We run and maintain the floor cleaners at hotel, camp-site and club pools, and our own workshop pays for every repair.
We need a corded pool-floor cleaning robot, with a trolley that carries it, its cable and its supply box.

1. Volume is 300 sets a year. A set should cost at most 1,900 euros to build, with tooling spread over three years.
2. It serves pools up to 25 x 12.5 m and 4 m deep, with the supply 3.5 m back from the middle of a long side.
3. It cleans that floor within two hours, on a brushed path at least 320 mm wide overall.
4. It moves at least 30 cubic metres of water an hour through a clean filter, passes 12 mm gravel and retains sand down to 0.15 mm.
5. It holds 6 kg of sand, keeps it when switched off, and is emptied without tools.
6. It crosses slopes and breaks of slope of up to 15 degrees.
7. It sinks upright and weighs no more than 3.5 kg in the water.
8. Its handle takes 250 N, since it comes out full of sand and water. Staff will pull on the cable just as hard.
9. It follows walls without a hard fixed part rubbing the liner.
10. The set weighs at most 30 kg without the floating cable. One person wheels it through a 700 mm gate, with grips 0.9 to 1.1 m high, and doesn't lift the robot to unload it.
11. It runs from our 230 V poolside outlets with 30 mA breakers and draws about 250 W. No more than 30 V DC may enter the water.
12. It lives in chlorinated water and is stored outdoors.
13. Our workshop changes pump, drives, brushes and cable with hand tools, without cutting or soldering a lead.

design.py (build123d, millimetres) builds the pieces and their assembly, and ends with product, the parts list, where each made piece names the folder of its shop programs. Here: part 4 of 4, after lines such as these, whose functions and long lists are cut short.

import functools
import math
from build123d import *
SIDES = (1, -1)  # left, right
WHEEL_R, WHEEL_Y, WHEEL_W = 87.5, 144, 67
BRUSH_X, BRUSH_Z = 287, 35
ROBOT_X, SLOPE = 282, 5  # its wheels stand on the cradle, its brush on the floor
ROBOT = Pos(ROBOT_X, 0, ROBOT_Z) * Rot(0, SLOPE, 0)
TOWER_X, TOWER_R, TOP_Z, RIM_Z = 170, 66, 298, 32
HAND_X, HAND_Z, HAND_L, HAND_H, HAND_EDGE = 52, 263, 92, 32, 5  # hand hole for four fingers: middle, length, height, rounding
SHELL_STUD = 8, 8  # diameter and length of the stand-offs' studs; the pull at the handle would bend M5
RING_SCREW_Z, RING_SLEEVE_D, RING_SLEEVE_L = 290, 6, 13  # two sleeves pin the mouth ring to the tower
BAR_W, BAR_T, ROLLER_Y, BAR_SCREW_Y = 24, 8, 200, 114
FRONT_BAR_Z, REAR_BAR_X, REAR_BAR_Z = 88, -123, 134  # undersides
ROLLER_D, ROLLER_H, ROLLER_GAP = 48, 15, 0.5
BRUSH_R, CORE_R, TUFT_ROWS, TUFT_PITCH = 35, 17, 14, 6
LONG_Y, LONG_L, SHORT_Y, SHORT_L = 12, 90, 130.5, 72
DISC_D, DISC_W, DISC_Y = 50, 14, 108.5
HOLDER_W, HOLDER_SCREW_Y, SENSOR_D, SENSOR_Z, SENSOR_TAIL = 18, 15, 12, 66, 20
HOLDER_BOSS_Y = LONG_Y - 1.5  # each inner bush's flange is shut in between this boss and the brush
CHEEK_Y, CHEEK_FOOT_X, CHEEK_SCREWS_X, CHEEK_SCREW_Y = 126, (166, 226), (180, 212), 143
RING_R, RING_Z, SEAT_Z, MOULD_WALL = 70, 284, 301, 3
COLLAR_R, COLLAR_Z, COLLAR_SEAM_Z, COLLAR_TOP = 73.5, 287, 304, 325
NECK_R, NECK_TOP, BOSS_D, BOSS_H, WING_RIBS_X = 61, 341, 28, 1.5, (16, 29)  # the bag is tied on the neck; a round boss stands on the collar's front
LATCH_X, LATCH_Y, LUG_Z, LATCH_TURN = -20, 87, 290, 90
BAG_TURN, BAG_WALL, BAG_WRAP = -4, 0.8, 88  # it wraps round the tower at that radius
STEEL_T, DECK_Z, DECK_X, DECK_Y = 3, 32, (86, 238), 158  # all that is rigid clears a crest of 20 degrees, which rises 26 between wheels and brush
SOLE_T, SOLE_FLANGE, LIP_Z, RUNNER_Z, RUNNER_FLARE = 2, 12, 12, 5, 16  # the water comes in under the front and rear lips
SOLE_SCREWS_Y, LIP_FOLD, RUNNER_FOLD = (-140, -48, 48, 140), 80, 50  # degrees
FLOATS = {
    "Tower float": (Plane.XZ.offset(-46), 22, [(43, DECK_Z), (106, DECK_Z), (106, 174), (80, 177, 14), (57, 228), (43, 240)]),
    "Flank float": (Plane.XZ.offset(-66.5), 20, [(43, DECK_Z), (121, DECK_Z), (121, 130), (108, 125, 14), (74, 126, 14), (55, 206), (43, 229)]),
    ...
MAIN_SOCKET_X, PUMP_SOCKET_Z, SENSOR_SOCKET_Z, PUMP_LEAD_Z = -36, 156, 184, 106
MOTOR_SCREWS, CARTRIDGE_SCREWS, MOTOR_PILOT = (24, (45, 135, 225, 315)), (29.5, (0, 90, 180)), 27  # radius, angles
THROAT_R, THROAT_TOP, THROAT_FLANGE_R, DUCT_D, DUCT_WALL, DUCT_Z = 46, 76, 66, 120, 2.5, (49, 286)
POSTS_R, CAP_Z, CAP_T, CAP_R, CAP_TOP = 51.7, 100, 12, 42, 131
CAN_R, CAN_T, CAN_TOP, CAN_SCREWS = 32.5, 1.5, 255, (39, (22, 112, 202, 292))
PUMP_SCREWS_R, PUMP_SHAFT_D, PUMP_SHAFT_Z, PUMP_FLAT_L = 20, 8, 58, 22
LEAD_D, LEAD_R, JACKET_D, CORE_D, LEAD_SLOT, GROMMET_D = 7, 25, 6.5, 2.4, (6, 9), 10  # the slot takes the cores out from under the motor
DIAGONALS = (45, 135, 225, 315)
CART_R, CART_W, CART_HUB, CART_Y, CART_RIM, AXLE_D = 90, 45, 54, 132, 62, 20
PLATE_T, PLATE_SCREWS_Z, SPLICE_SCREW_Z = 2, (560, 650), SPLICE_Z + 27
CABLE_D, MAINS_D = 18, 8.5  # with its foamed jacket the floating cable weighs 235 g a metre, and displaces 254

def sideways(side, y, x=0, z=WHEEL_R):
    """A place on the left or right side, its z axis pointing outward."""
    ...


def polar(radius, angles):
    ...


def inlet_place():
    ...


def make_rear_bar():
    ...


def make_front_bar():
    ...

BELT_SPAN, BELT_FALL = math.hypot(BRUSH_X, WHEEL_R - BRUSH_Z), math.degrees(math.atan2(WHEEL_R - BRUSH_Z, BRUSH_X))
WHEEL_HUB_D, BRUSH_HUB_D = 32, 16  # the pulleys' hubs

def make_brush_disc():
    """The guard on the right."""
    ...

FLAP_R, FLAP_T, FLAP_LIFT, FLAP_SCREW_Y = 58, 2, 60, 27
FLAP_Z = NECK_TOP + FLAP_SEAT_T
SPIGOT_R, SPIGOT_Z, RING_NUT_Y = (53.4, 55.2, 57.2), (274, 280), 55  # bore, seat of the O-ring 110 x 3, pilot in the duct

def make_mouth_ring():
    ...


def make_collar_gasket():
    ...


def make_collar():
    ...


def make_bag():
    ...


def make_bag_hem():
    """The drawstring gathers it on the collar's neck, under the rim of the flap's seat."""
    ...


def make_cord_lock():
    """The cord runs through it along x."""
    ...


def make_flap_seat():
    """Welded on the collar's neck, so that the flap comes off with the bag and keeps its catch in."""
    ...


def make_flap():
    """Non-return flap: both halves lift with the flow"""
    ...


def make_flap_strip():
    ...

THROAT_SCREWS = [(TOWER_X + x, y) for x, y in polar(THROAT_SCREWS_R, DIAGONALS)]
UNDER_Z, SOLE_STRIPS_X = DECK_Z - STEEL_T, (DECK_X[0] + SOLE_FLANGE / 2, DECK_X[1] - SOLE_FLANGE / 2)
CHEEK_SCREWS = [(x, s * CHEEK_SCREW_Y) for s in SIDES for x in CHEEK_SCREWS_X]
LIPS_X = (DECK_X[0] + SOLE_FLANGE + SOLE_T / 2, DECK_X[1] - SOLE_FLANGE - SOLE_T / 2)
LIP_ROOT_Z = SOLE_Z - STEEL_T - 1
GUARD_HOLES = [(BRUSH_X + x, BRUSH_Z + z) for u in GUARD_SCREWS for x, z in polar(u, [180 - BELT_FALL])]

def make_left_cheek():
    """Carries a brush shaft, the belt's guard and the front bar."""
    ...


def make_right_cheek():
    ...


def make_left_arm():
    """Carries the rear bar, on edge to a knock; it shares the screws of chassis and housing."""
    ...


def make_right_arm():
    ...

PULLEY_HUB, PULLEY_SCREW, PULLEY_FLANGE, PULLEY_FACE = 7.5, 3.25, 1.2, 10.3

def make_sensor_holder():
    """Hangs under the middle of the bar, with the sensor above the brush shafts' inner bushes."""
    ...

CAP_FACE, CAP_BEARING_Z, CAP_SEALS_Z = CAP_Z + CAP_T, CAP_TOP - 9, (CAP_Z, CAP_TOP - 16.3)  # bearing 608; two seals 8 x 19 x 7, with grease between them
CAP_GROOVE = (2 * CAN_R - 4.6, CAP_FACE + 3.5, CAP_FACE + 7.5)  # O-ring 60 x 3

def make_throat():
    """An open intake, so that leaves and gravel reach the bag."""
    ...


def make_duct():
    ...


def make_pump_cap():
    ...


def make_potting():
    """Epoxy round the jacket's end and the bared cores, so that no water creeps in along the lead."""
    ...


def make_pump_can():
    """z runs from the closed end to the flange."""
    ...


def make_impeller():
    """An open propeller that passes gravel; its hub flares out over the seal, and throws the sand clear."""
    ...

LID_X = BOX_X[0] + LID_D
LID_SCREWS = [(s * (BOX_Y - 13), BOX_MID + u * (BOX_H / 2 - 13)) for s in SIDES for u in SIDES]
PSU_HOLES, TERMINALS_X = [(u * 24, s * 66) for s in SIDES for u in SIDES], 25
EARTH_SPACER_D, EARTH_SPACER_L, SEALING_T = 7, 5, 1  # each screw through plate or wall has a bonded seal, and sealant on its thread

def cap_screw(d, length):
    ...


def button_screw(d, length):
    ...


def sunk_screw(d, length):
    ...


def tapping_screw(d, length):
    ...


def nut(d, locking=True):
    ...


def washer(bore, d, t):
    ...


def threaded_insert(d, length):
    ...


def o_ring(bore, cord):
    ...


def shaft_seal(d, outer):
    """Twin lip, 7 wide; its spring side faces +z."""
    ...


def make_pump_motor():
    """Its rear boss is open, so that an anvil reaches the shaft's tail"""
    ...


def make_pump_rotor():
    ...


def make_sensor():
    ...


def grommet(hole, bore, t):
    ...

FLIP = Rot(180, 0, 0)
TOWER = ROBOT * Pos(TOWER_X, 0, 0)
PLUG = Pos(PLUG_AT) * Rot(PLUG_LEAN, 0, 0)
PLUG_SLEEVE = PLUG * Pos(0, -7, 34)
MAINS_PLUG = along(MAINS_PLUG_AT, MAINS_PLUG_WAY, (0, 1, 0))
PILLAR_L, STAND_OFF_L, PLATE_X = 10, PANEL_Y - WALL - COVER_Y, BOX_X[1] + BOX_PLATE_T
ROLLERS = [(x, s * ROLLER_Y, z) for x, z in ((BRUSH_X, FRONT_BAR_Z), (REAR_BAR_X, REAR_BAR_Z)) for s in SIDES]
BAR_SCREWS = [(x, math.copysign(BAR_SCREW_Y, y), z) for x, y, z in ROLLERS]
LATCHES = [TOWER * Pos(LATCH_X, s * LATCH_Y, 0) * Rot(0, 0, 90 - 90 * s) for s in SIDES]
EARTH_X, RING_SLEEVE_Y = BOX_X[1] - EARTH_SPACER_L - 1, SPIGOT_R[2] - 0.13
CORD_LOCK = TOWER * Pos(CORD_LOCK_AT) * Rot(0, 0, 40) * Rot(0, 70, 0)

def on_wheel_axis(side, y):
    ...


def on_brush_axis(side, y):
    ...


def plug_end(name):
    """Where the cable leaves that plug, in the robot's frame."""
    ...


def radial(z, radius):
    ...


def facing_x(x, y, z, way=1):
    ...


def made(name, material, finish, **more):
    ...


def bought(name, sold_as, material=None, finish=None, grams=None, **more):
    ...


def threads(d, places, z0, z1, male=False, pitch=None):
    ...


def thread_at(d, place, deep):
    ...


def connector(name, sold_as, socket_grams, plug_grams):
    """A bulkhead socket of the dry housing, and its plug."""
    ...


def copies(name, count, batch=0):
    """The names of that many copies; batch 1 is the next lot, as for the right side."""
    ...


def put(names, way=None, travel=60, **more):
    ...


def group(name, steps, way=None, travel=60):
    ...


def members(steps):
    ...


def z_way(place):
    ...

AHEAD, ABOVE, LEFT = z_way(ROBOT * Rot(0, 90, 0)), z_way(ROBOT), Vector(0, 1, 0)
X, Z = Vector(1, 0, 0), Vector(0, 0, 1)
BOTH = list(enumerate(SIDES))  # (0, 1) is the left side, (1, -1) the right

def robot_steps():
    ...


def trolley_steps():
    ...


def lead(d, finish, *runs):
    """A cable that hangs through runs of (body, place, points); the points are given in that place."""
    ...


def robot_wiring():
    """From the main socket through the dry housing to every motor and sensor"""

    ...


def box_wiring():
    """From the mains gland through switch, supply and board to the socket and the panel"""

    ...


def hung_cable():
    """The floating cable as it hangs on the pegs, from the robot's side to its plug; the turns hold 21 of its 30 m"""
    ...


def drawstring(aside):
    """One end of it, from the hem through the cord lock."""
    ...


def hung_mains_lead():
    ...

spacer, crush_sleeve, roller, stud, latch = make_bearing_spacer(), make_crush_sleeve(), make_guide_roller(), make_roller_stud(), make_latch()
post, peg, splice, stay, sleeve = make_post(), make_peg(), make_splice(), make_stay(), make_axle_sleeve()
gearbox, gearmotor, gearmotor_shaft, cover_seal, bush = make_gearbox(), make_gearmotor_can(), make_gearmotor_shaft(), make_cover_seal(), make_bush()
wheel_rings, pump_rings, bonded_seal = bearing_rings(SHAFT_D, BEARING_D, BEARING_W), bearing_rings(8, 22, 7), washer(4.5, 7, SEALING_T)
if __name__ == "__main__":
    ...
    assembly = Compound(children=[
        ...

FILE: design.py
        on_brush_axis(-1, DISC_Y) * Rot(0, 0, -BELT_FALL) * make_brush_disc(),  # Brush disc-1
        *[ROBOT * sideways(s, CHEEK_Y + STEEL_T, x, z) * tapping_screw(2.9, 9.5) for s in SIDES for x, z in GUARD_HOLES],  # Guard screw
        *[on_brush_axis(s, y) * bush for y in (CHEEK_Y + STEEL_T, HOLDER_BOSS_Y) for s in SIDES],  # Bush
        ROBOT * make_left_cheek(),  # Left cheek-1
        ROBOT * make_right_cheek(),  # Right cheek-1
        ROBOT * make_left_arm(),  # Left arm-1
        ROBOT * make_right_arm(),  # Right arm-1
        *[ROBOT * Pos(x, y, UNDER_Z) * FLIP * button_screw(5, 8) for x, y in CHEEK_SCREWS],  # Foot screw
        ROBOT * Pos(BRUSH_X, 0, FRONT_BAR_Z) * make_front_bar(),  # Front bar-1
        ROBOT * Pos(REAR_BAR_X, 0, REAR_BAR_Z) * make_rear_bar(),  # Rear bar-1
        *[ROBOT * Pos(x, y, z + BAR_T) * sunk_screw(5, 20) for x, y, z in BAR_SCREWS],  # Bar screw
        *[ROBOT * Pos(x, y, z - STEEL_T) * FLIP * nut(5) for x, y, z in BAR_SCREWS],  # Bar nut
        *[ROBOT * Pos(x, y, z - ROLLER_GAP) * roller for x, y, z in ROLLERS],  # Guide roller
        *[ROBOT * Pos(x, y, z) * stud for x, y, z in ROLLERS],  # Roller stud
        *[ROBOT * Pos(x, y, z + BAR_T) * button_screw(6, 16) for x, y, z in ROLLERS],  # Roller screw
        ROBOT * Pos(BRUSH_X, 0, 0) * make_sensor_holder(),  # Sensor holder-1
        *[ROBOT * Pos(BRUSH_X, s * HOLDER_SCREW_Y, FRONT_BAR_Z - 5) * FLIP * cap_screw(4, 12) for s in SIDES],  # Holder screw
        ROBOT * facing_x(BRUSH_X, 0, SENSOR_Z) * make_sensor(),  # Wall sensor-1

        TOWER * make_throat(),  # Throat-1
        *[ROBOT * Pos(x, y, DECK_Z) * FLIP * threaded_insert(5, 10) for x, y in THROAT_SCREWS],  # Throat insert
        *[ROBOT * Pos(x, y, UNDER_Z) * FLIP * button_screw(5, 12) for x, y in THROAT_SCREWS],  # Throat screw
        TOWER * Pos(0, 0, DUCT_Z[0]) * make_duct(),  # Duct-1
        TOWER * facing_x(-DUCT_D / 2, 0, PUMP_LEAD_Z, -1) * grommet(GROMMET_D, JACKET_D, DUCT_WALL),  # Duct grommet-1
        *[TOWER * Pos(x, y, THROAT_TOP) * threaded_insert(4, 8) for x, y in polar(POSTS_R, DIAGONALS)],  # Post insert
        *[TOWER * Pos(x, y, THROAT_TOP) * post for x, y in polar(POSTS_R, DIAGONALS)],  # Post
        *[TOWER * Pos(x, y, CAP_FACE) * cap_screw(4, 45) for x, y in polar(POSTS_R, DIAGONALS)],  # Post screw
        TOWER * make_pump_cap(),  # Pump cap-1
        TOWER * make_potting(),  # Potting-1
        *[TOWER * Pos(0, 0, z + 7) * FLIP * shaft_seal(PUMP_SHAFT_D, 19) for z in CAP_SEALS_Z],  # Pump seal
        TOWER * Pos(0, 0, CAP_BEARING_Z) * pump_rings[0],  # Pump bearing inner-1
        TOWER * Pos(0, 0, CAP_BEARING_Z) * pump_rings[1],  # Pump bearing outer-1
        TOWER * Pos(0, 0, CAP_TOP) * make_pump_motor(),  # Pump motor-1
        TOWER * Pos(0, 0, CAP_TOP) * make_pump_rotor(),  # Pump rotor-1
        *[TOWER * Pos(x, y, CAP_Z - SEALING_T) * bonded_seal for x, y in polar(PUMP_SCREWS_R, DIAGONALS)],  # Sealing washer
        *[TOWER * Pos(x, y, CAP_Z - SEALING_T) * FLIP * cap_screw(4, 40) for x, y in polar(PUMP_SCREWS_R, DIAGONALS)],  # Pump motor screw
        TOWER * Pos(0, 0, sum(CAP_GROOVE[1:]) / 2) * o_ring(60, 3),  # Can O-ring-1
        TOWER * Pos(0, 0, CAN_TOP) * FLIP * make_pump_can(),  # Pump can-1
        *[TOWER * Pos(x, y, CAP_FACE + CAN_T) * cap_screw(3, 8) for x, y in polar(*CAN_SCREWS)],  # Can screw
        TOWER * make_impeller(),  # Impeller-1
        TOWER * Pos(0, 0, PUMP_SHAFT_Z - 5) * FLIP * cap_screw(4, 12),  # Impeller screw-1

        TOWER * make_mouth_ring(),  # Mouth ring-1
        TOWER * Pos(0, 0, SPIGOT_Z[1] - 1.5) * o_ring(110, 3),  # Duct O-ring-1
        TOWER * Pos(0, 0, SEAT_Z) * make_collar_gasket(),  # Collar gasket-1
        *[TOWER * sideways(s, RING_SLEEVE_Y, 0, RING_SCREW_Z) * washer(4.2, RING_SLEEVE_D, RING_SLEEVE_L) for s in SIDES],  # Mouth sleeve
        *[TOWER * sideways(s, RING_SLEEVE_Y + RING_SLEEVE_L, 0, RING_SCREW_Z) * button_screw(4, 20) for s in SIDES],  # Mouth screw
        *[TOWER * sideways(s, RING_NUT_Y - 0.03, 0, RING_SCREW_Z) * FLIP * Rot(0, 0, 30) * nut(4, False) for s in SIDES],  # Mouth nut
        TOWER * make_collar(),  # Collar-1
        TOWER * Pos(0, 0, NECK_TOP) * make_flap_seat(),  # Flap seat-1
        TOWER * Pos(0, 0, FLAP_Z) * make_flap(),  # Flap-1
        TOWER * Pos(0, 0, FLAP_Z + FLAP_T) * make_flap_strip(),  # Flap strip-1
        *[TOWER * Pos(0, s * FLAP_SCREW_Y, FLAP_Z + FLAP_T + PLATE_T) * button_screw(4, 16) for s in SIDES],  # Flap screw
        *[TOWER * Pos(0, s * FLAP_SCREW_Y, NECK_TOP) * FLIP * nut(4) for s in SIDES],  # Flap nut
        *[place * Pos(0, 0, TOP_Z) * latch for place in LATCHES],  # Latch
        *[place * Pos(0, 0, COLLAR_TOP + 4) * button_screw(4, 45) for place in LATCHES],  # Latch screw
        *[place * Pos(0, 0, LUG_Z - 0.5) * washer(4.3, 9, 0.5) for place in LATCHES],  # Wave washer
        *[place * Pos(0, 0, LUG_Z - 0.5) * FLIP * nut(4) for place in LATCHES],  # Latch nut
        TOWER * Rot(0, 0, BAG_TURN) * make_bag(),  # Filter bag-1
        TOWER * make_bag_hem(),  # Bag hem-1
        CORD_LOCK * make_cord_lock(),  # Cord lock-1
    ])

    STAINLESS, ALUMINIUM, ACETAL = "stainless steel 316", "aluminium 6061-T6", "acetal (POM)"
    WHITE, GREY, BLUE, CREAM, BRIGHT = "#eceef0 paint", "#9a9a98 paint", "#1c49b8 plastic", "#e6e2d2 plastic", "stainless steel"
    GEARMOTOR = "worm gear motor 24 V 33 rpm, 4 N m, 66 x 50, with Hall encoder"
    PUMP_MOTOR = "DC motor 24 V 3100 rpm, 0.44 N m, 59 x 112, hard-chromed stainless shaft"
    ENCLOSURE = "polycarbonate enclosure IP65 265 x 196 x 107"
    SOCKET, CABLE_PLUG = "heavy-duty connector 6B, bulkhead socket 6 x 16 A with cover", "heavy-duty connector 6B, plug 6 x 16 A with bend guard, on 30 m floating cable"
    CART_WHEEL, BAG = "solid wheel 180 x 45, bore 20, plain bearing, rubber", "filter bag 105 micron, polyester mesh, 140 x 400, with drawstring"
    LONG_BRUSH, SHORT_BRUSH = "roller brush segment 70 x 90, bore 8", "roller brush end segment 70 x 90, bore 8"
    BONDED_SEAL = "bonded seal M4, 4.5 x 7 x 1, self-centring, stainless and nitrile"
    # Screws without a nylon-insert nut are set with threadlocker, those in plastic excepted; wet threads in aluminium with jointing compound
    SCREWS = {
        "Axle screw": "ISO7380 M8x16", "Frame bolt": "ISO7380 M5x35", "Frame nut": "ISO7040 M5", "Lid screw": "ISO4762 M4x20", "Supply screw": "ISO7380 M4x8", "Floor screw": "ISO7380 M4x14", "Floor nut": "ISO10511 M4",
        "Pillar screw": "ISO7380 M3x12", "Board screw": "ISO7380 M3x6", "Earth stud": "STUD M4x16", "Earth nut": "ISO10511 M4", "Socket screw": "ISO7380 M4x14",
        "Cleat screw": "ISO7380 M4x20", "Bracket screw": "ISO7380 M4x12", "Box nut": "ISO10511 M4", "Panel screw": "TAPPING 2.9x9.5",
        "Sole screw": "ISO10642 M4x8", "Anode screw": "ISO7380 M5x35", "Anode nut": "ISO7040 M5", "Shell screw": "ISO7380 M5x12",
        "Cover screw": "ISO4762 M5x20", "Chassis screw": "ISO4762 M5x14", "Cartridge screw": "ISO4762 M4x45", "Gearmotor screw": "ISO4762 M4x40",
        "Anchor screw": "ISO4762 M5x16", "Anchor washer": "ISO7089 M5", "Saddle screw": "TAPPING 4.2x22",
        "Wheel screw": "ISO4762 M6x16", "Wheel washer": "ISO7089 M6", "Wheel pulley screw": "ISO4026 M4x8", "Brush pulley screw": "ISO4026 M4x5", "Brush screw": "ISO4026 M4x12",
        "Foot screw": "ISO7380 M5x8", "Guard screw": "TAPPING 2.9x9.5", "Bar screw": "ISO10642 M5x20", "Bar nut": "ISO7040 M5", "Roller screw": "ISO7380 M6x16", "Holder screw": "ISO4762 M4x12",
        "Throat screw": "ISO7380 M5x12", "Post screw": "ISO4762 M4x45", "Pump motor screw": "ISO4762 M4x40", "Can screw": "ISO4762 M3x8", "Impeller screw": "ISO4762 M4x12",
        "Mouth screw": "ISO7380 M4x20", "Mouth nut": "ISO4032 M4", "Flap screw": "ISO7380 M4x16", "Flap nut": "ISO10511 M4", "Latch screw": "ISO7380 M4x45", "Wave washer": "DIN137 M4", "Latch nut": "ISO10511 M4",
    }
    HANDS = list(enumerate(("left", "right")))
    MOVING = {
        **{f"{side} wheel": [f"{name}-{k + 1}" for name in ("Wheel shaft", "Gearmotor shaft", "Bearing spacer", "Shaft circlip", "Drive pin", "Wheel hub", "Tyre", "Toothed ring", "Wheel washer", "Wheel screw", "Wheel pulley", "Wheel pulley screw")]
           + copies("Wheel bearing inner", 2, k) for k, side in HANDS},
        **{f"{side} brush": [f"{name}-{k + 1}" for name in ("Brush shaft", "Brush pulley", "Brush pulley screw", "Long brush core", "Long brush tufts", "Short brush core", "Short brush tufts")]
           + copies("Brush screw", 2, k) for k, side in HANDS},
        "impeller": ["Pump rotor-1", "Pump bearing inner-1", "Impeller-1", "Impeller screw-1"],
        **{f"roller {k}": [f"Guide roller-{k}"] for k in range(1, 5)},
        **{f"{side} latch": [f"Latch-{k + 1}"] for k, side in HANDS},
        "bag": ["Collar-1", "Flap seat-1", "Flap-1", "Flap strip-1", *copies("Flap screw", 2), *copies("Flap nut", 2), "Filter bag-1", "Bag hem-1", "Cord lock-1"],
    }
    HERE, RUN = Location(), 900

    def hinge(name, on, place, axis, **more):
        return {"name": name, "type": "hinge", "on": on, "moves": name, "at": [*place.position], "axis": [*axis], **more}

    def drive(mm, **more):
        """The robot that far ahead of its place on the cradle, and its wheels turned to suit."""
        turn = math.degrees(mm / WHEEL_R)
        return {"run.slide": mm, "left wheel": turn, "right wheel": turn, **more}

    product = {
        "name": "Pool cleaning robot on its trolley",
        "yearly": 300,
        "pieces": {
            **made("Base loop", STAINLESS, WHITE), **made("Splice", STAINLESS, WHITE), **made("Left upright", STAINLESS, WHITE), **made("Right upright", STAINLESS, WHITE),
            **made("Peg", STAINLESS, WHITE), **made("Crush sleeve", STAINLESS, WHITE), **made("Cradle", STAINLESS, GREY), **made("Stay", STAINLESS, GREY), **made("Axle", STAINLESS, GREY),
            **made("Axle sleeve", STAINLESS, BRIGHT), **made("Box plate", "aluminium 5052-H32", WHITE), **made("Cleat", ACETAL, "black plastic"),
            **made("Panel bracket", STAINLESS, BRIGHT), **made("Panel case", "PA12", "#b4b8bd plastic"), **made("Panel gasket", "foam", "black foam"), **made("Panel back", STAINLESS, BRIGHT),
            **made("Supply board", "FR4", "green"), **made("Control board", "FR4", "green"),
            **made("Chassis", STAINLESS, BRIGHT), **made("Sole", "rubber EPDM", "black rubber"), **made("Sole strip", STAINLESS, BRIGHT),
            **made("Shell", "PP", "#f1f3f5 plastic"),  # a UV-stabilised grade, as all the PP
            **{key: entry for name in (*FLOATS, "Keel float") for key, entry in made(name, "foam", "#3a3d42 plastic").items()},  # rigid PVC foam, not a soft one
            **made("Case", "aluminium 6063-T6", "black anodised aluminium"), **made("Left cover", ALUMINIUM, "black anodised aluminium"), **made("Right cover", ALUMINIUM, "black anodised aluminium"),
            **made("Cable anchor", "PA12", "black plastic"), **made("Cable saddle", "PA12", "black plastic"),
            **made("Cartridge", ALUMINIUM, "aluminium"), **made("Bearing spacer", ALUMINIUM, "aluminium"), **made("Wheel shaft", STAINLESS, BRIGHT),
            **made("Wheel hub", "PP-GF30", "#7888a0 plastic"), **made("Tyre", "TPE", "#8d8f94 rubber"), **made("Toothed ring", "PP", BLUE),
            **made("Brush shaft", STAINLESS, BRIGHT), **made("Bush", ACETAL, "black plastic"), **made("Brush disc", "PA12", "white plastic"), **made("Belt guard", "PA12", "black plastic"),
            **made("Left cheek", STAINLESS, BRIGHT), **made("Right cheek", STAINLESS, BRIGHT),
            **made("Left arm", STAINLESS, BRIGHT), **made("Right arm", STAINLESS, BRIGHT), **made("Front bar", ALUMINIUM, "polished aluminium"), **made("Rear bar", ALUMINIUM, "polished aluminium"),
            **made("Guide roller", ACETAL, BLUE), **made("Roller stud", STAINLESS, BRIGHT), **made("Sensor holder", "PA12", BLUE),
            **made("Throat", "PVC", "#6f7377 plastic"), **made("Duct", "PVC", "#6f7377 plastic"), **made("Post", STAINLESS, BRIGHT),
            **made("Pump cap", ALUMINIUM, "black anodised aluminium"), **made("Pump can", "aluminium 3003-H14", "black anodised aluminium"), **made("Impeller", "PA12", "black plastic"),
            **made("Mouth ring", "PP-GF30", CREAM), **made("Flap", "rubber EPDM", "black rubber"), **made("Flap strip", STAINLESS, BRIGHT), **made("Collar", "PP", BLUE), **made("Latch", "PA12", CREAM),
            **made("Flap seat", "PP", BLUE), **made("Collar gasket", "foam", "black foam"),
            **{name: {"bought": size, "material": STAINLESS, "finish": BRIGHT} for name, size in SCREWS.items()},
            **bought("Peg plug", "tube end plug for round tube 20 x 2", "LDPE", "black plastic", 2),
            **bought("Grip", "finger grip for 22 mm tube, 92 long", "rubber", "black rubber", 32),
            **bought("Trolley wheel", CART_WHEEL, "PP", "#85898f plastic", 300), **bought("Trolley tyre", CART_WHEEL, "rubber", "#34363a rubber", 520),
            **bought("Axle washer", "large washer ISO7093 M8, 24 x 2, stainless", STAINLESS, BRIGHT, 6),
            **bought("Box", ENCLOSURE, "PC", "#dfe2e6 plastic", 560, threads=[thread_at(4, facing_x(LID_X, y, z, -1), 14) for y, z in LID_SCREWS]), **bought("Lid", ENCLOSURE, "PC", "#dfe2e6 plastic", 240),
            **bought("Power supply", "fanless conduction-cooled power supply 24 V 350 W, 14.6 A, 152 x 66 x 36, with overload and thermal cut-out", "aluminium", "aluminium", 550, threads=threads(4, PSU_HOLES, 0, 6)),
            **bought("Pillar", "hexagon standoff M3 x 10, 5.5 across flats, brass", "brass", "brass", 2, threads=threads(3, [(0, 0)], 0, PILLAR_L)),
            **{key: entry for name in ("Box washer", "Plate washer", "Sealing washer") for key, entry in bought(name, BONDED_SEAL, STAINLESS, BRIGHT, 0.15).items()},
            **bought("Pillar washer", "bonded seal M3, 3.2 x 5.7 x 1, stainless and nitrile", STAINLESS, BRIGHT, 0.1),
            **bought("Earth spacer", "round spacer M4 x 5, outside 7, brass", "brass", "nickel", 1), **bought("Earth washer", "large washer ISO7093 M4, 12 x 1, stainless", STAINLESS, BRIGHT, 0.8),
            **bought("Earth terminal", "ring terminal M4, 1.5 mm2", "copper", "tin", 1),
            **bought("Mains switch", "sealed rocker switch 31 x 25 with 4 A circuit breaker, cut-out 28.5 x 22, 2-pole", "PA6", "black plastic", 22),
            **bought("Box gland", "GLAND M12", finish="black plastic"), **bought("Gland nut", "gland locknut M12 x 1.5", "PA6", "black plastic", 1, threads=threads(12, [(0, 0)], 0, -4.5)),
            **bought("Mains gland", "cable gland M16 x 1.5 with strain-relief clamp, cable 7 to 10 mm, nylon, IP68", "PA6", "black plastic", 14, threads=threads(16, [(0, 0)], 0, -8, True)),
            **bought("Mains nut", "gland locknut M16 x 1.5", "PA6", "black plastic", 2, threads=threads(16, [(0, 0)], 0, -4.5)),
            **connector("Main", "M16, 4-pole 20 A", 14, 35), **connector("Pump", "M12 L-coded, 16 A", 9, 22), **connector("Sensor", "M12 A-coded, 3-pole", 8, 16),
            **bought("Main O-ring", "ORING 20x1.5", "rubber EPDM"), **bought("Pump O-ring", "ORING 16x1.5", "rubber EPDM"), **bought("Sensor O-ring", "ORING 16x1.5", "rubber EPDM"),
            **bought("Inlet sleeve", "rubber sleeve grommet for a 25 mm hole, cable 18 mm, 3 mm panel", "rubber EPDM", "black rubber", 9),
            **bought("Anode", "bolt-on zinc anode 120 x 30 x 22", "zinc", "zinc alloy", 550),
            **bought("Socket", SOCKET, "PA6-GF30", "#6c7480 plastic", 120), **bought("Socket lever", SOCKET, "PA6-GF30", "black plastic", 12),
            **bought("Plug hood", CABLE_PLUG, "PA6-GF30", "#9aa0a8 plastic", 90), **bought("Plug insert", CABLE_PLUG, "PC", "#c9ccd0 plastic", 45), **bought("Plug sleeve", CABLE_PLUG, "rubber", "black rubber", 50),
            **bought("Mains plug", "European mains plug CEE 7/7, 10 A, on 2 m of rubber cord H07RN-F 3 x 1 mm2", "PVC", "black plastic", 280),
            **bought("Touch screen", "colour touch screen 4.3 inch, 24 V 2 W, RS-485, with speaker", "glass", "#2a3038 plastic", 110),
            **bought("Grommet", "rubber grommet for an 8 mm hole, 8 x 4, 2 mm panel", "rubber", "black rubber", 0.3),
            **bought("Duct grommet", "rubber grommet for a 10 mm hole, 10 x 6.5, 2.5 mm panel", "rubber EPDM", "black rubber", 0.5), **bought("Potting", "epoxy potting resin", "epoxy", "black plastic", 0.7),
            **bought("Post insert", "INSERT M4x8"), **bought("Throat insert", "INSERT M5x10"), **bought("Duct O-ring", "ORING 110x3", "rubber EPDM"),
            **bought("Insert", "INSERT M4x8"), **bought("Knob", "star knob 22 with stud M4 x 8", "PA6", "black plastic", 6, threads=threads(4, [(0, 0)], 0, -8, True)),
            **bought("Stand-off", "hexagon standoff 30 long, stud M8 x 8, tapped M5 x 10, 11 across flats, stainless, turned to order", STAINLESS, BRIGHT, 26, threads=threads(SHELL_STUD[0], [(0, 0)], 0, -SHELL_STUD[1], True) + threads(5, [(0, 0)], STAND_OFF_L, STAND_OFF_L - 10)),
            **bought("Shell washer", "large washer ISO7093 M5, 15 x 1, stainless", STAINLESS, BRIGHT, 1.2), **bought("Mouth sleeve", "round spacer M4 x 13, outside 6, stainless", STAINLESS, BRIGHT, 1.5),
            **bought("Drive pin", "slotted spring pin ISO 8752 4 x 22, heavy duty, stainless", "stainless spring steel 301", BRIGHT, 1.3),
            **bought("Cover seal", "O-ring 148 x 2, EPDM", "rubber EPDM", "black rubber", 2), **bought("Cartridge O-ring", "ORING 35x2", "rubber EPDM"), **bought("Can O-ring", "ORING 60x3", "rubber EPDM"),
            **bought("Gearbox", GEARMOTOR, "zinc", "zinc alloy", 390, threads=threads(4, polar(*MOTOR_SCREWS), 0, -11)), **bought("Gearmotor", GEARMOTOR, "steel", "nickel", 330), **bought("Gearmotor shaft", GEARMOTOR, "steel", "steel", 32),
            **bought("Wheel bearing inner", "BEARING 6903"), **bought("Wheel bearing outer", "BEARING 6903"), **bought("Pump bearing inner", "BEARING 608"), **bought("Pump bearing outer", "BEARING 608"),
            **bought("Bore circlip", "bore circlip DIN 472 30 x 1.2, groove 31.4 x 1.3", "spring steel", "blackened spring steel", 2.1, flexible=True),
            **bought("Shaft circlip", "shaft circlip DIN 471 17 x 1, groove 16.2 x 1.1", "spring steel", "blackened spring steel", 0.8, flexible=True),
            **bought("Wheel seal", "rotary shaft seal 17 x 30 x 7, type AS, nbr, with stainless spring", "rubber NBR", "black rubber", 6),
            **bought("Pump seal", "rotary shaft seal 8 x 19 x 7, type AS, nbr, with stainless spring", "rubber NBR", "black rubber", 3),
            **bought("Wheel pulley", "timing pulley HTD 3M, 48 teeth, 9 wide, on a slip hub set to 2 N m, bore 17", "aluminium", "black anodised aluminium", 65, threads=[thread_at(4, radial(PULLEY_SCREW, WHEEL_HUB_D / 2), 7.5)]),
            **bought("Brush pulley", "timing pulley HTD 3M, 16 teeth, 9 wide, bore 8", STAINLESS, BRIGHT, 20, threads=[thread_at(4, radial(PULLEY_SCREW, BRUSH_HUB_D / 2), 4)]),
            **bought("Belt", "timing belt round-tooth 3 mm, 9 wide, endless, 681 long, 227 teeth", "rubber", "black rubber", 14, flexible=True),
            **{key: entry for size, sold_as in (("Long", LONG_BRUSH), ("Short", SHORT_BRUSH)) for key, entry in {
                **bought(f"{size} brush core", sold_as, "PP", "black plastic", 65, threads=[thread_at(4, radial(2 * TUFT_PITCH, CORE_R), 13)]), **bought(f"{size} brush tufts", sold_as, "PA6", "#e9e9e4 plastic", 25)}.items()},
            **bought("Wall sensor", "infrared proximity sensor 12 mm, IP68, 12 V 20 mA", "PC", "black plastic", 20),
            **bought("Pump motor", PUMP_MOTOR, "steel", "zinc steel", 850, threads=threads(4, polar(PUMP_SCREWS_R, DIAGONALS), 0, 11)),
            **bought("Pump rotor", PUMP_MOTOR, STAINLESS, BRIGHT, 480, threads=threads(4, [(0, 0)], PUMP_SHAFT_Z - CAP_TOP, PUMP_SHAFT_Z - CAP_TOP + 11)),
            **bought("Filter bag", BAG, "fabric", "#f4f4f0 fabric", 90), **bought("Bag hem", BAG, "fabric", "#f4f4f0 fabric", 15), **bought("Cord lock", "barrel cord lock 12 x 25, for two 3 mm cords", ACETAL, "#f2c500 plastic", 3),
        },
        "bodies": {
            "trolley": ["Base loop-1"],
            **{f"{side} trolley wheel": [f"Trolley wheel-{k + 1}", f"Trolley tyre-{k + 1}"] for k, side in HANDS},
            "robot": [name for name in members(robot_steps()) if not any(name in body for body in MOVING.values())],
            **MOVING,
            "cable plug": ["Plug hood-1", "Plug insert-1", "Plug sleeve-1"],
            "mains plug": ["Mains plug-1"],
        },

        # Stainless is TIG welded with 316L filler, before the coat; the toothed rings and the flap's seat are hot-plate welded. The duct is solvent-cemented;
        "joins": [
            *[join for k, _ in BOTH for n in [k + 1] for join in (
                [f"Splice-{n}", "Base loop-1", "weld"], [f"Peg-{n}", ("Left upright-1", "Right upright-1")[k], "weld"], [f"Stay-{n}", "Cradle-1", "weld"], [f"Stay-{n}", "Axle-1", "weld"],
                [f"Grip-{n}", ("Left upright-1", "Right upright-1")[k], "press"], [f"Peg plug-{n}", f"Peg-{n}", "press"], [f"Insert-{n}", "Panel case-1", "press"],
                *[[f"{name} float-{n}", "Chassis-1", "glue"] for name in ("Deck", "Tower", "Flank", "Nose", "Skirt")], [f"Cheek float-{n}", f"Skirt float-{n}", "glue"],
                [f"Top float-{n}", "Case-1", "glue"], [f"Back float-{n}", "Case-1", "glue"], [f"Side float-{n}", ("Left cover-1", "Right cover-1")[k], "glue"],
                *[[sleeve, ("Left upright-1", "Right upright-1")[k], "weld"] for sleeve in copies("Crush sleeve", 4)[k::2]], *[[sleeve, "Base loop-1", "weld"] for sleeve in copies("Crush sleeve", 2, 2 + k)],
                [f"Tyre-{n}", f"Wheel hub-{n}", "overmould"], [f"Toothed ring-{n}", f"Wheel hub-{n}", "weld"], [f"Wheel seal-{n}", f"Cartridge-{n}", "press"], [f"Drive pin-{n}", f"Wheel shaft-{n}", "press"],
                [f"Bush-{n}", ("Left cheek-1", "Right cheek-1")[k], "press"], [f"Bush-{n + 2}", "Sensor holder-1", "press"], [f"Pump seal-{n}", "Pump cap-1", "press"],
                *[[bearing, f"Wheel shaft-{n}", "press"] for bearing in copies("Wheel bearing inner", 2, k)])],
            *[[insert, "Throat-1", "press"] for insert in copies("Throat insert", 4) + copies("Post insert", 4)],
            ["Keel float-1", "Chassis-1", "glue"], ["Wall sensor-1", "Sensor holder-1", "glue"], ["Duct-1", "Throat-1", "glue"], ["Touch screen-1", "Panel case-1", "glue"], ["Box-1", "Box plate-1", "glue"], ["Potting-1", "Pump cap-1", "glue"],
            ["Pump bearing inner-1", "Pump rotor-1", "press"], ["Mains switch-1", "Box-1", "snap"], ["Grommet-1", "Panel back-1", "snap"], ["Duct grommet-1", "Duct-1", "snap"], ["Inlet sleeve-1", "Shell-1", "snap"],
            ["Collar gasket-1", "Mouth ring-1", "press"], ["Duct O-ring-1", "Mouth ring-1", "press"], ["Flap seat-1", "Collar-1", "weld"], ["Earth stud-1", "Box plate-1", "press"],
        ],
        "joints": [
            *[hinge(f"{side} trolley wheel", "trolley", sideways(s, CART_Y, 0, CART_R), LEFT) for s, side in zip(SIDES, ("left", "right"))],
            {"name": "run", "type": "turn-slide", "on": "trolley", "moves": "robot", "at": [*on_brush_axis(1, 0).position], "axis": [*X], "about": [*LEFT],
             "range": {"slide": [0, RUN], "turn": [-SLOPE, 0]}, "lifts_off": True, "comes_out": True},
            *[hinge(f"{side} wheel", "robot", on_wheel_axis(s, WHEEL_Y), LEFT) for s, side in zip(SIDES, ("left", "right"))],
            *[hinge(f"{side} brush", "robot", on_brush_axis(s, LONG_Y), LEFT) for s, side in zip(SIDES, ("left", "right"))],
            hinge("impeller", "robot", TOWER * Pos(0, 0, CAP_BEARING_Z), -ABOVE),
            *[hinge(f"roller {k + 1}", "robot", ROBOT * Pos(point), ABOVE) for k, point in enumerate(ROLLERS)],
            *[hinge(f"{side} latch", "robot", LATCHES[k] * Pos(0, 0, TOP_Z), ABOVE * -SIDES[k], range=[0, LATCH_TURN], holds_by=[f"Latch-{k + 1}", "Collar-1"]) for k, side in HANDS],
            {"name": "bag", "type": "slide", "on": "robot", "moves": "bag", "at": [*(TOWER * Pos(0, 0, SEAT_Z)).position], "axis": [*ABOVE], "range": [0, 160], "lifts_off": True, "comes_out": True, "after": {"left latch": LATCH_TURN, "right latch": LATCH_TURN}},
            hinge("cable plug", "trolley", PLUG_SLEEVE * Pos(0, 0, 128), z_way(PLUG), slack=True),
            hinge("mains plug", "trolley", MAINS_PLUG * Pos(0, 0, 70), z_way(MAINS_PLUG), slack=True),
        ],
        "stops": [{"joint": f"{side} latch", "at": angle, "between": [f"Latch-{k + 1}", "Mouth ring-1"]} for k, side in HANDS for angle in (0, LATCH_TURN)],
        "limbs": [
            *[{"name": f"{end} flap", "of": "Flap-1", "box": [[min(s * 6, s * 60), -60, -1], [max(s * 6, s * 60), 60, 3]], "at": [*(TOWER * Pos(s * 6, 0, FLAP_Z + FLAP_T / 2)).position], "axis": [0, -s, 0], "range": [0, FLAP_LIFT]}
              for s, end in zip(SIDES, ("front", "rear"))],
            *[{"name": f"{end} lip", "of": "Sole-1", "box": [[x - SOLE_T, 4 - DECK_Y, LIP_Z - 1], [x + SOLE_T, DECK_Y - 4, LIP_ROOT_Z]], "at": [*(ROBOT * Pos(x, 0, LIP_ROOT_Z)).position], "axis": [*LEFT], "range": [-LIP_FOLD, LIP_FOLD]}
              for x, end in zip(LIPS_X, ("rear", "front"))],
            *[{"name": f"{side} runner", "of": "Sole-1", "box": [[LIPS_X[0] - 1, y[0], RUNNER_Z - 1], [LIPS_X[1] + 1, y[1], LIP_ROOT_Z]], "at": [*(ROBOT * Pos(TOWER_X, s * (DECK_Y - 1), LIP_ROOT_Z)).position], "axis": [*AHEAD * s], "range": [0, RUNNER_FOLD]}
              for s, side in zip(SIDES, ("left", "right")) for y in [sorted((s * (DECK_Y - 3), s * (DECK_Y + RUNNER_FLARE + 1)))]],
        ],
        "followers": [{"joint": "run.turn", "between": ["Tyre-1", "Cradle-1"], "toward": -1}],
        "couples": [{"follows": f"{side} brush", "drive": f"{side} wheel", "between": [f"Brush pulley-{k + 1}", f"Wheel pulley-{k + 1}"], "belt": f"Belt-{k + 1}"} for k, side in HANDS],
        "drives": [
            *[{"joint": f"{side} wheel", "by": [f"Gearbox-{k + 1}", f"Gearmotor shaft-{k + 1}"], "rated": 4, "peak": 5.5, "speed": 175} for k, side in HANDS],
            {"joint": "impeller", "by": ["Pump motor-1", "Pump rotor-1"], "rated": 0.44, "peak": 0.9, "speed": 16800},
        ],
        "carries": [{"on": copies("Peg", 2), "newtons": 70}],  # the coil
        "tools": [{"on": "Collar-1", "at": [*(TOWER * Pos(0, 0, COLLAR_TOP)).position], "payload_kg": 6}],  # sand in the bag
        # Mains, 230 V 1.3 A, from the poolside's outlet and its 30 mA breaker: two-pole switch with 4 A breaker, isolating power supply; earth to the box plate's stud and on to the supply.
        # At 94% the supply gives off 14 W. It stands on the aluminium plate, whose 0.06 m2 in the open air and the box's walls settle about 14 K over the day's heat.
        # 24 V, 9.3 A of 14.6: power supply, 15 A fuse and relay K1 on the supply board, socket, floating cable (2 x 4 mm2 and an RS-485 pair), main plug, J1 of the control board.
        # The cable drops 2.4 V, and at 21.6 V the pump makes 2800 rpm and the wheels 29.5. A 12 V supply would lose 40% in it.
        # 12 V and 3.3 V, 0.1 A each: switching regulators on the boards, for gates and wall sensor, and for microcontrollers, gyroscope, encoders and radio.
        # Pump motor, 7.5 A, ramped up, and cut off at once at 15 A or after 2 s over 9 A: Q1 and its shunt, J2 (XT60), pump plug, two cores of 1.5 mm2 through the duct, potted in the pump cap.
        # It stops when its current shows that it runs dry, or when the robot is tipped.
        # Gearmotors, 1.3 A each at rated torque, cut off at 1.8 A: a MOSFET bridge and a shunt each; J3 and J4 (Micro-Fit) carry the motor and its Hall encoder. The worms hold the wheels.
        # Wall sensor, 20 mA: J5, sensor plug, round the duct and out by the right notch. Touch panel, 0.1 A: J4 of the supply board, through the gland on top of the box.
        # Stop: the panel or a silent line drops K1, and the mains switch cuts everything.
        "cables": [
            lead(CABLE_D, "#1f8fd0 rubber", ("robot", ROBOT, [plug_end("Main")]), ("robot", ROBOT * inlet_place(), [(0, 0, -8), (0, 0, 24), (0, 0, 27)]), ("trolley", HERE, hung_cable()), ("cable plug", PLUG_SLEEVE, [(0, 0, 136), (0, 0, 128), (0, 0, 0)])),
            lead(MAINS_D, "black rubber", ("trolley", HERE, hung_mains_lead()), ("mains plug", MAINS_PLUG, [(0, 0, 73), (0, 0, 70), (0, 0, 50)])),
            *[lead(3, "#efe6c0 fabric", *drawstring(s)) for s in SIDES],
            *robot_wiring(), *box_wiring(),
        ],
        "order": [
            *trolley_steps(), *group("robot", robot_steps(), AHEAD, 400),
            put(["Plug hood-1", "Plug insert-1", "Plug sleeve-1"], -LEFT), put("Mains plug-1", LEFT),
        ],
        "show": [
            {"move": drive(BRUSH_X), "seconds": 1.5},
            {"move": drive(RUN, impeller=3600), "seconds": 2.5, "steady": True},
            {"move": drive(BRUSH_X, impeller=7200), "seconds": 2.5, "steady": True},
        ],
        "spec": {
            "grams": 26000, "volts": 230, "watts": 250,
            "loads": [{"on": "Shell-1", "newtons": 250, "way": [*ABOVE], "at": [*(ROBOT * Pos(HAND_X, 0, HAND_Z + HAND_H / 2)).position]}],  # lifted out by its handle, with sand and water
            "flows": [{"of": "water", "bar": 0.08, "in": [*(TOWER * Pos(0, 100, LIP_Z)).position], "out": [*(TOWER * Pos(0, 40, FLAP_Z + 12)).position], "open": {"front flap": FLAP_LIFT, "rear flap": FLAP_LIFT}, "bore": LIP_Z}],
        },
    }
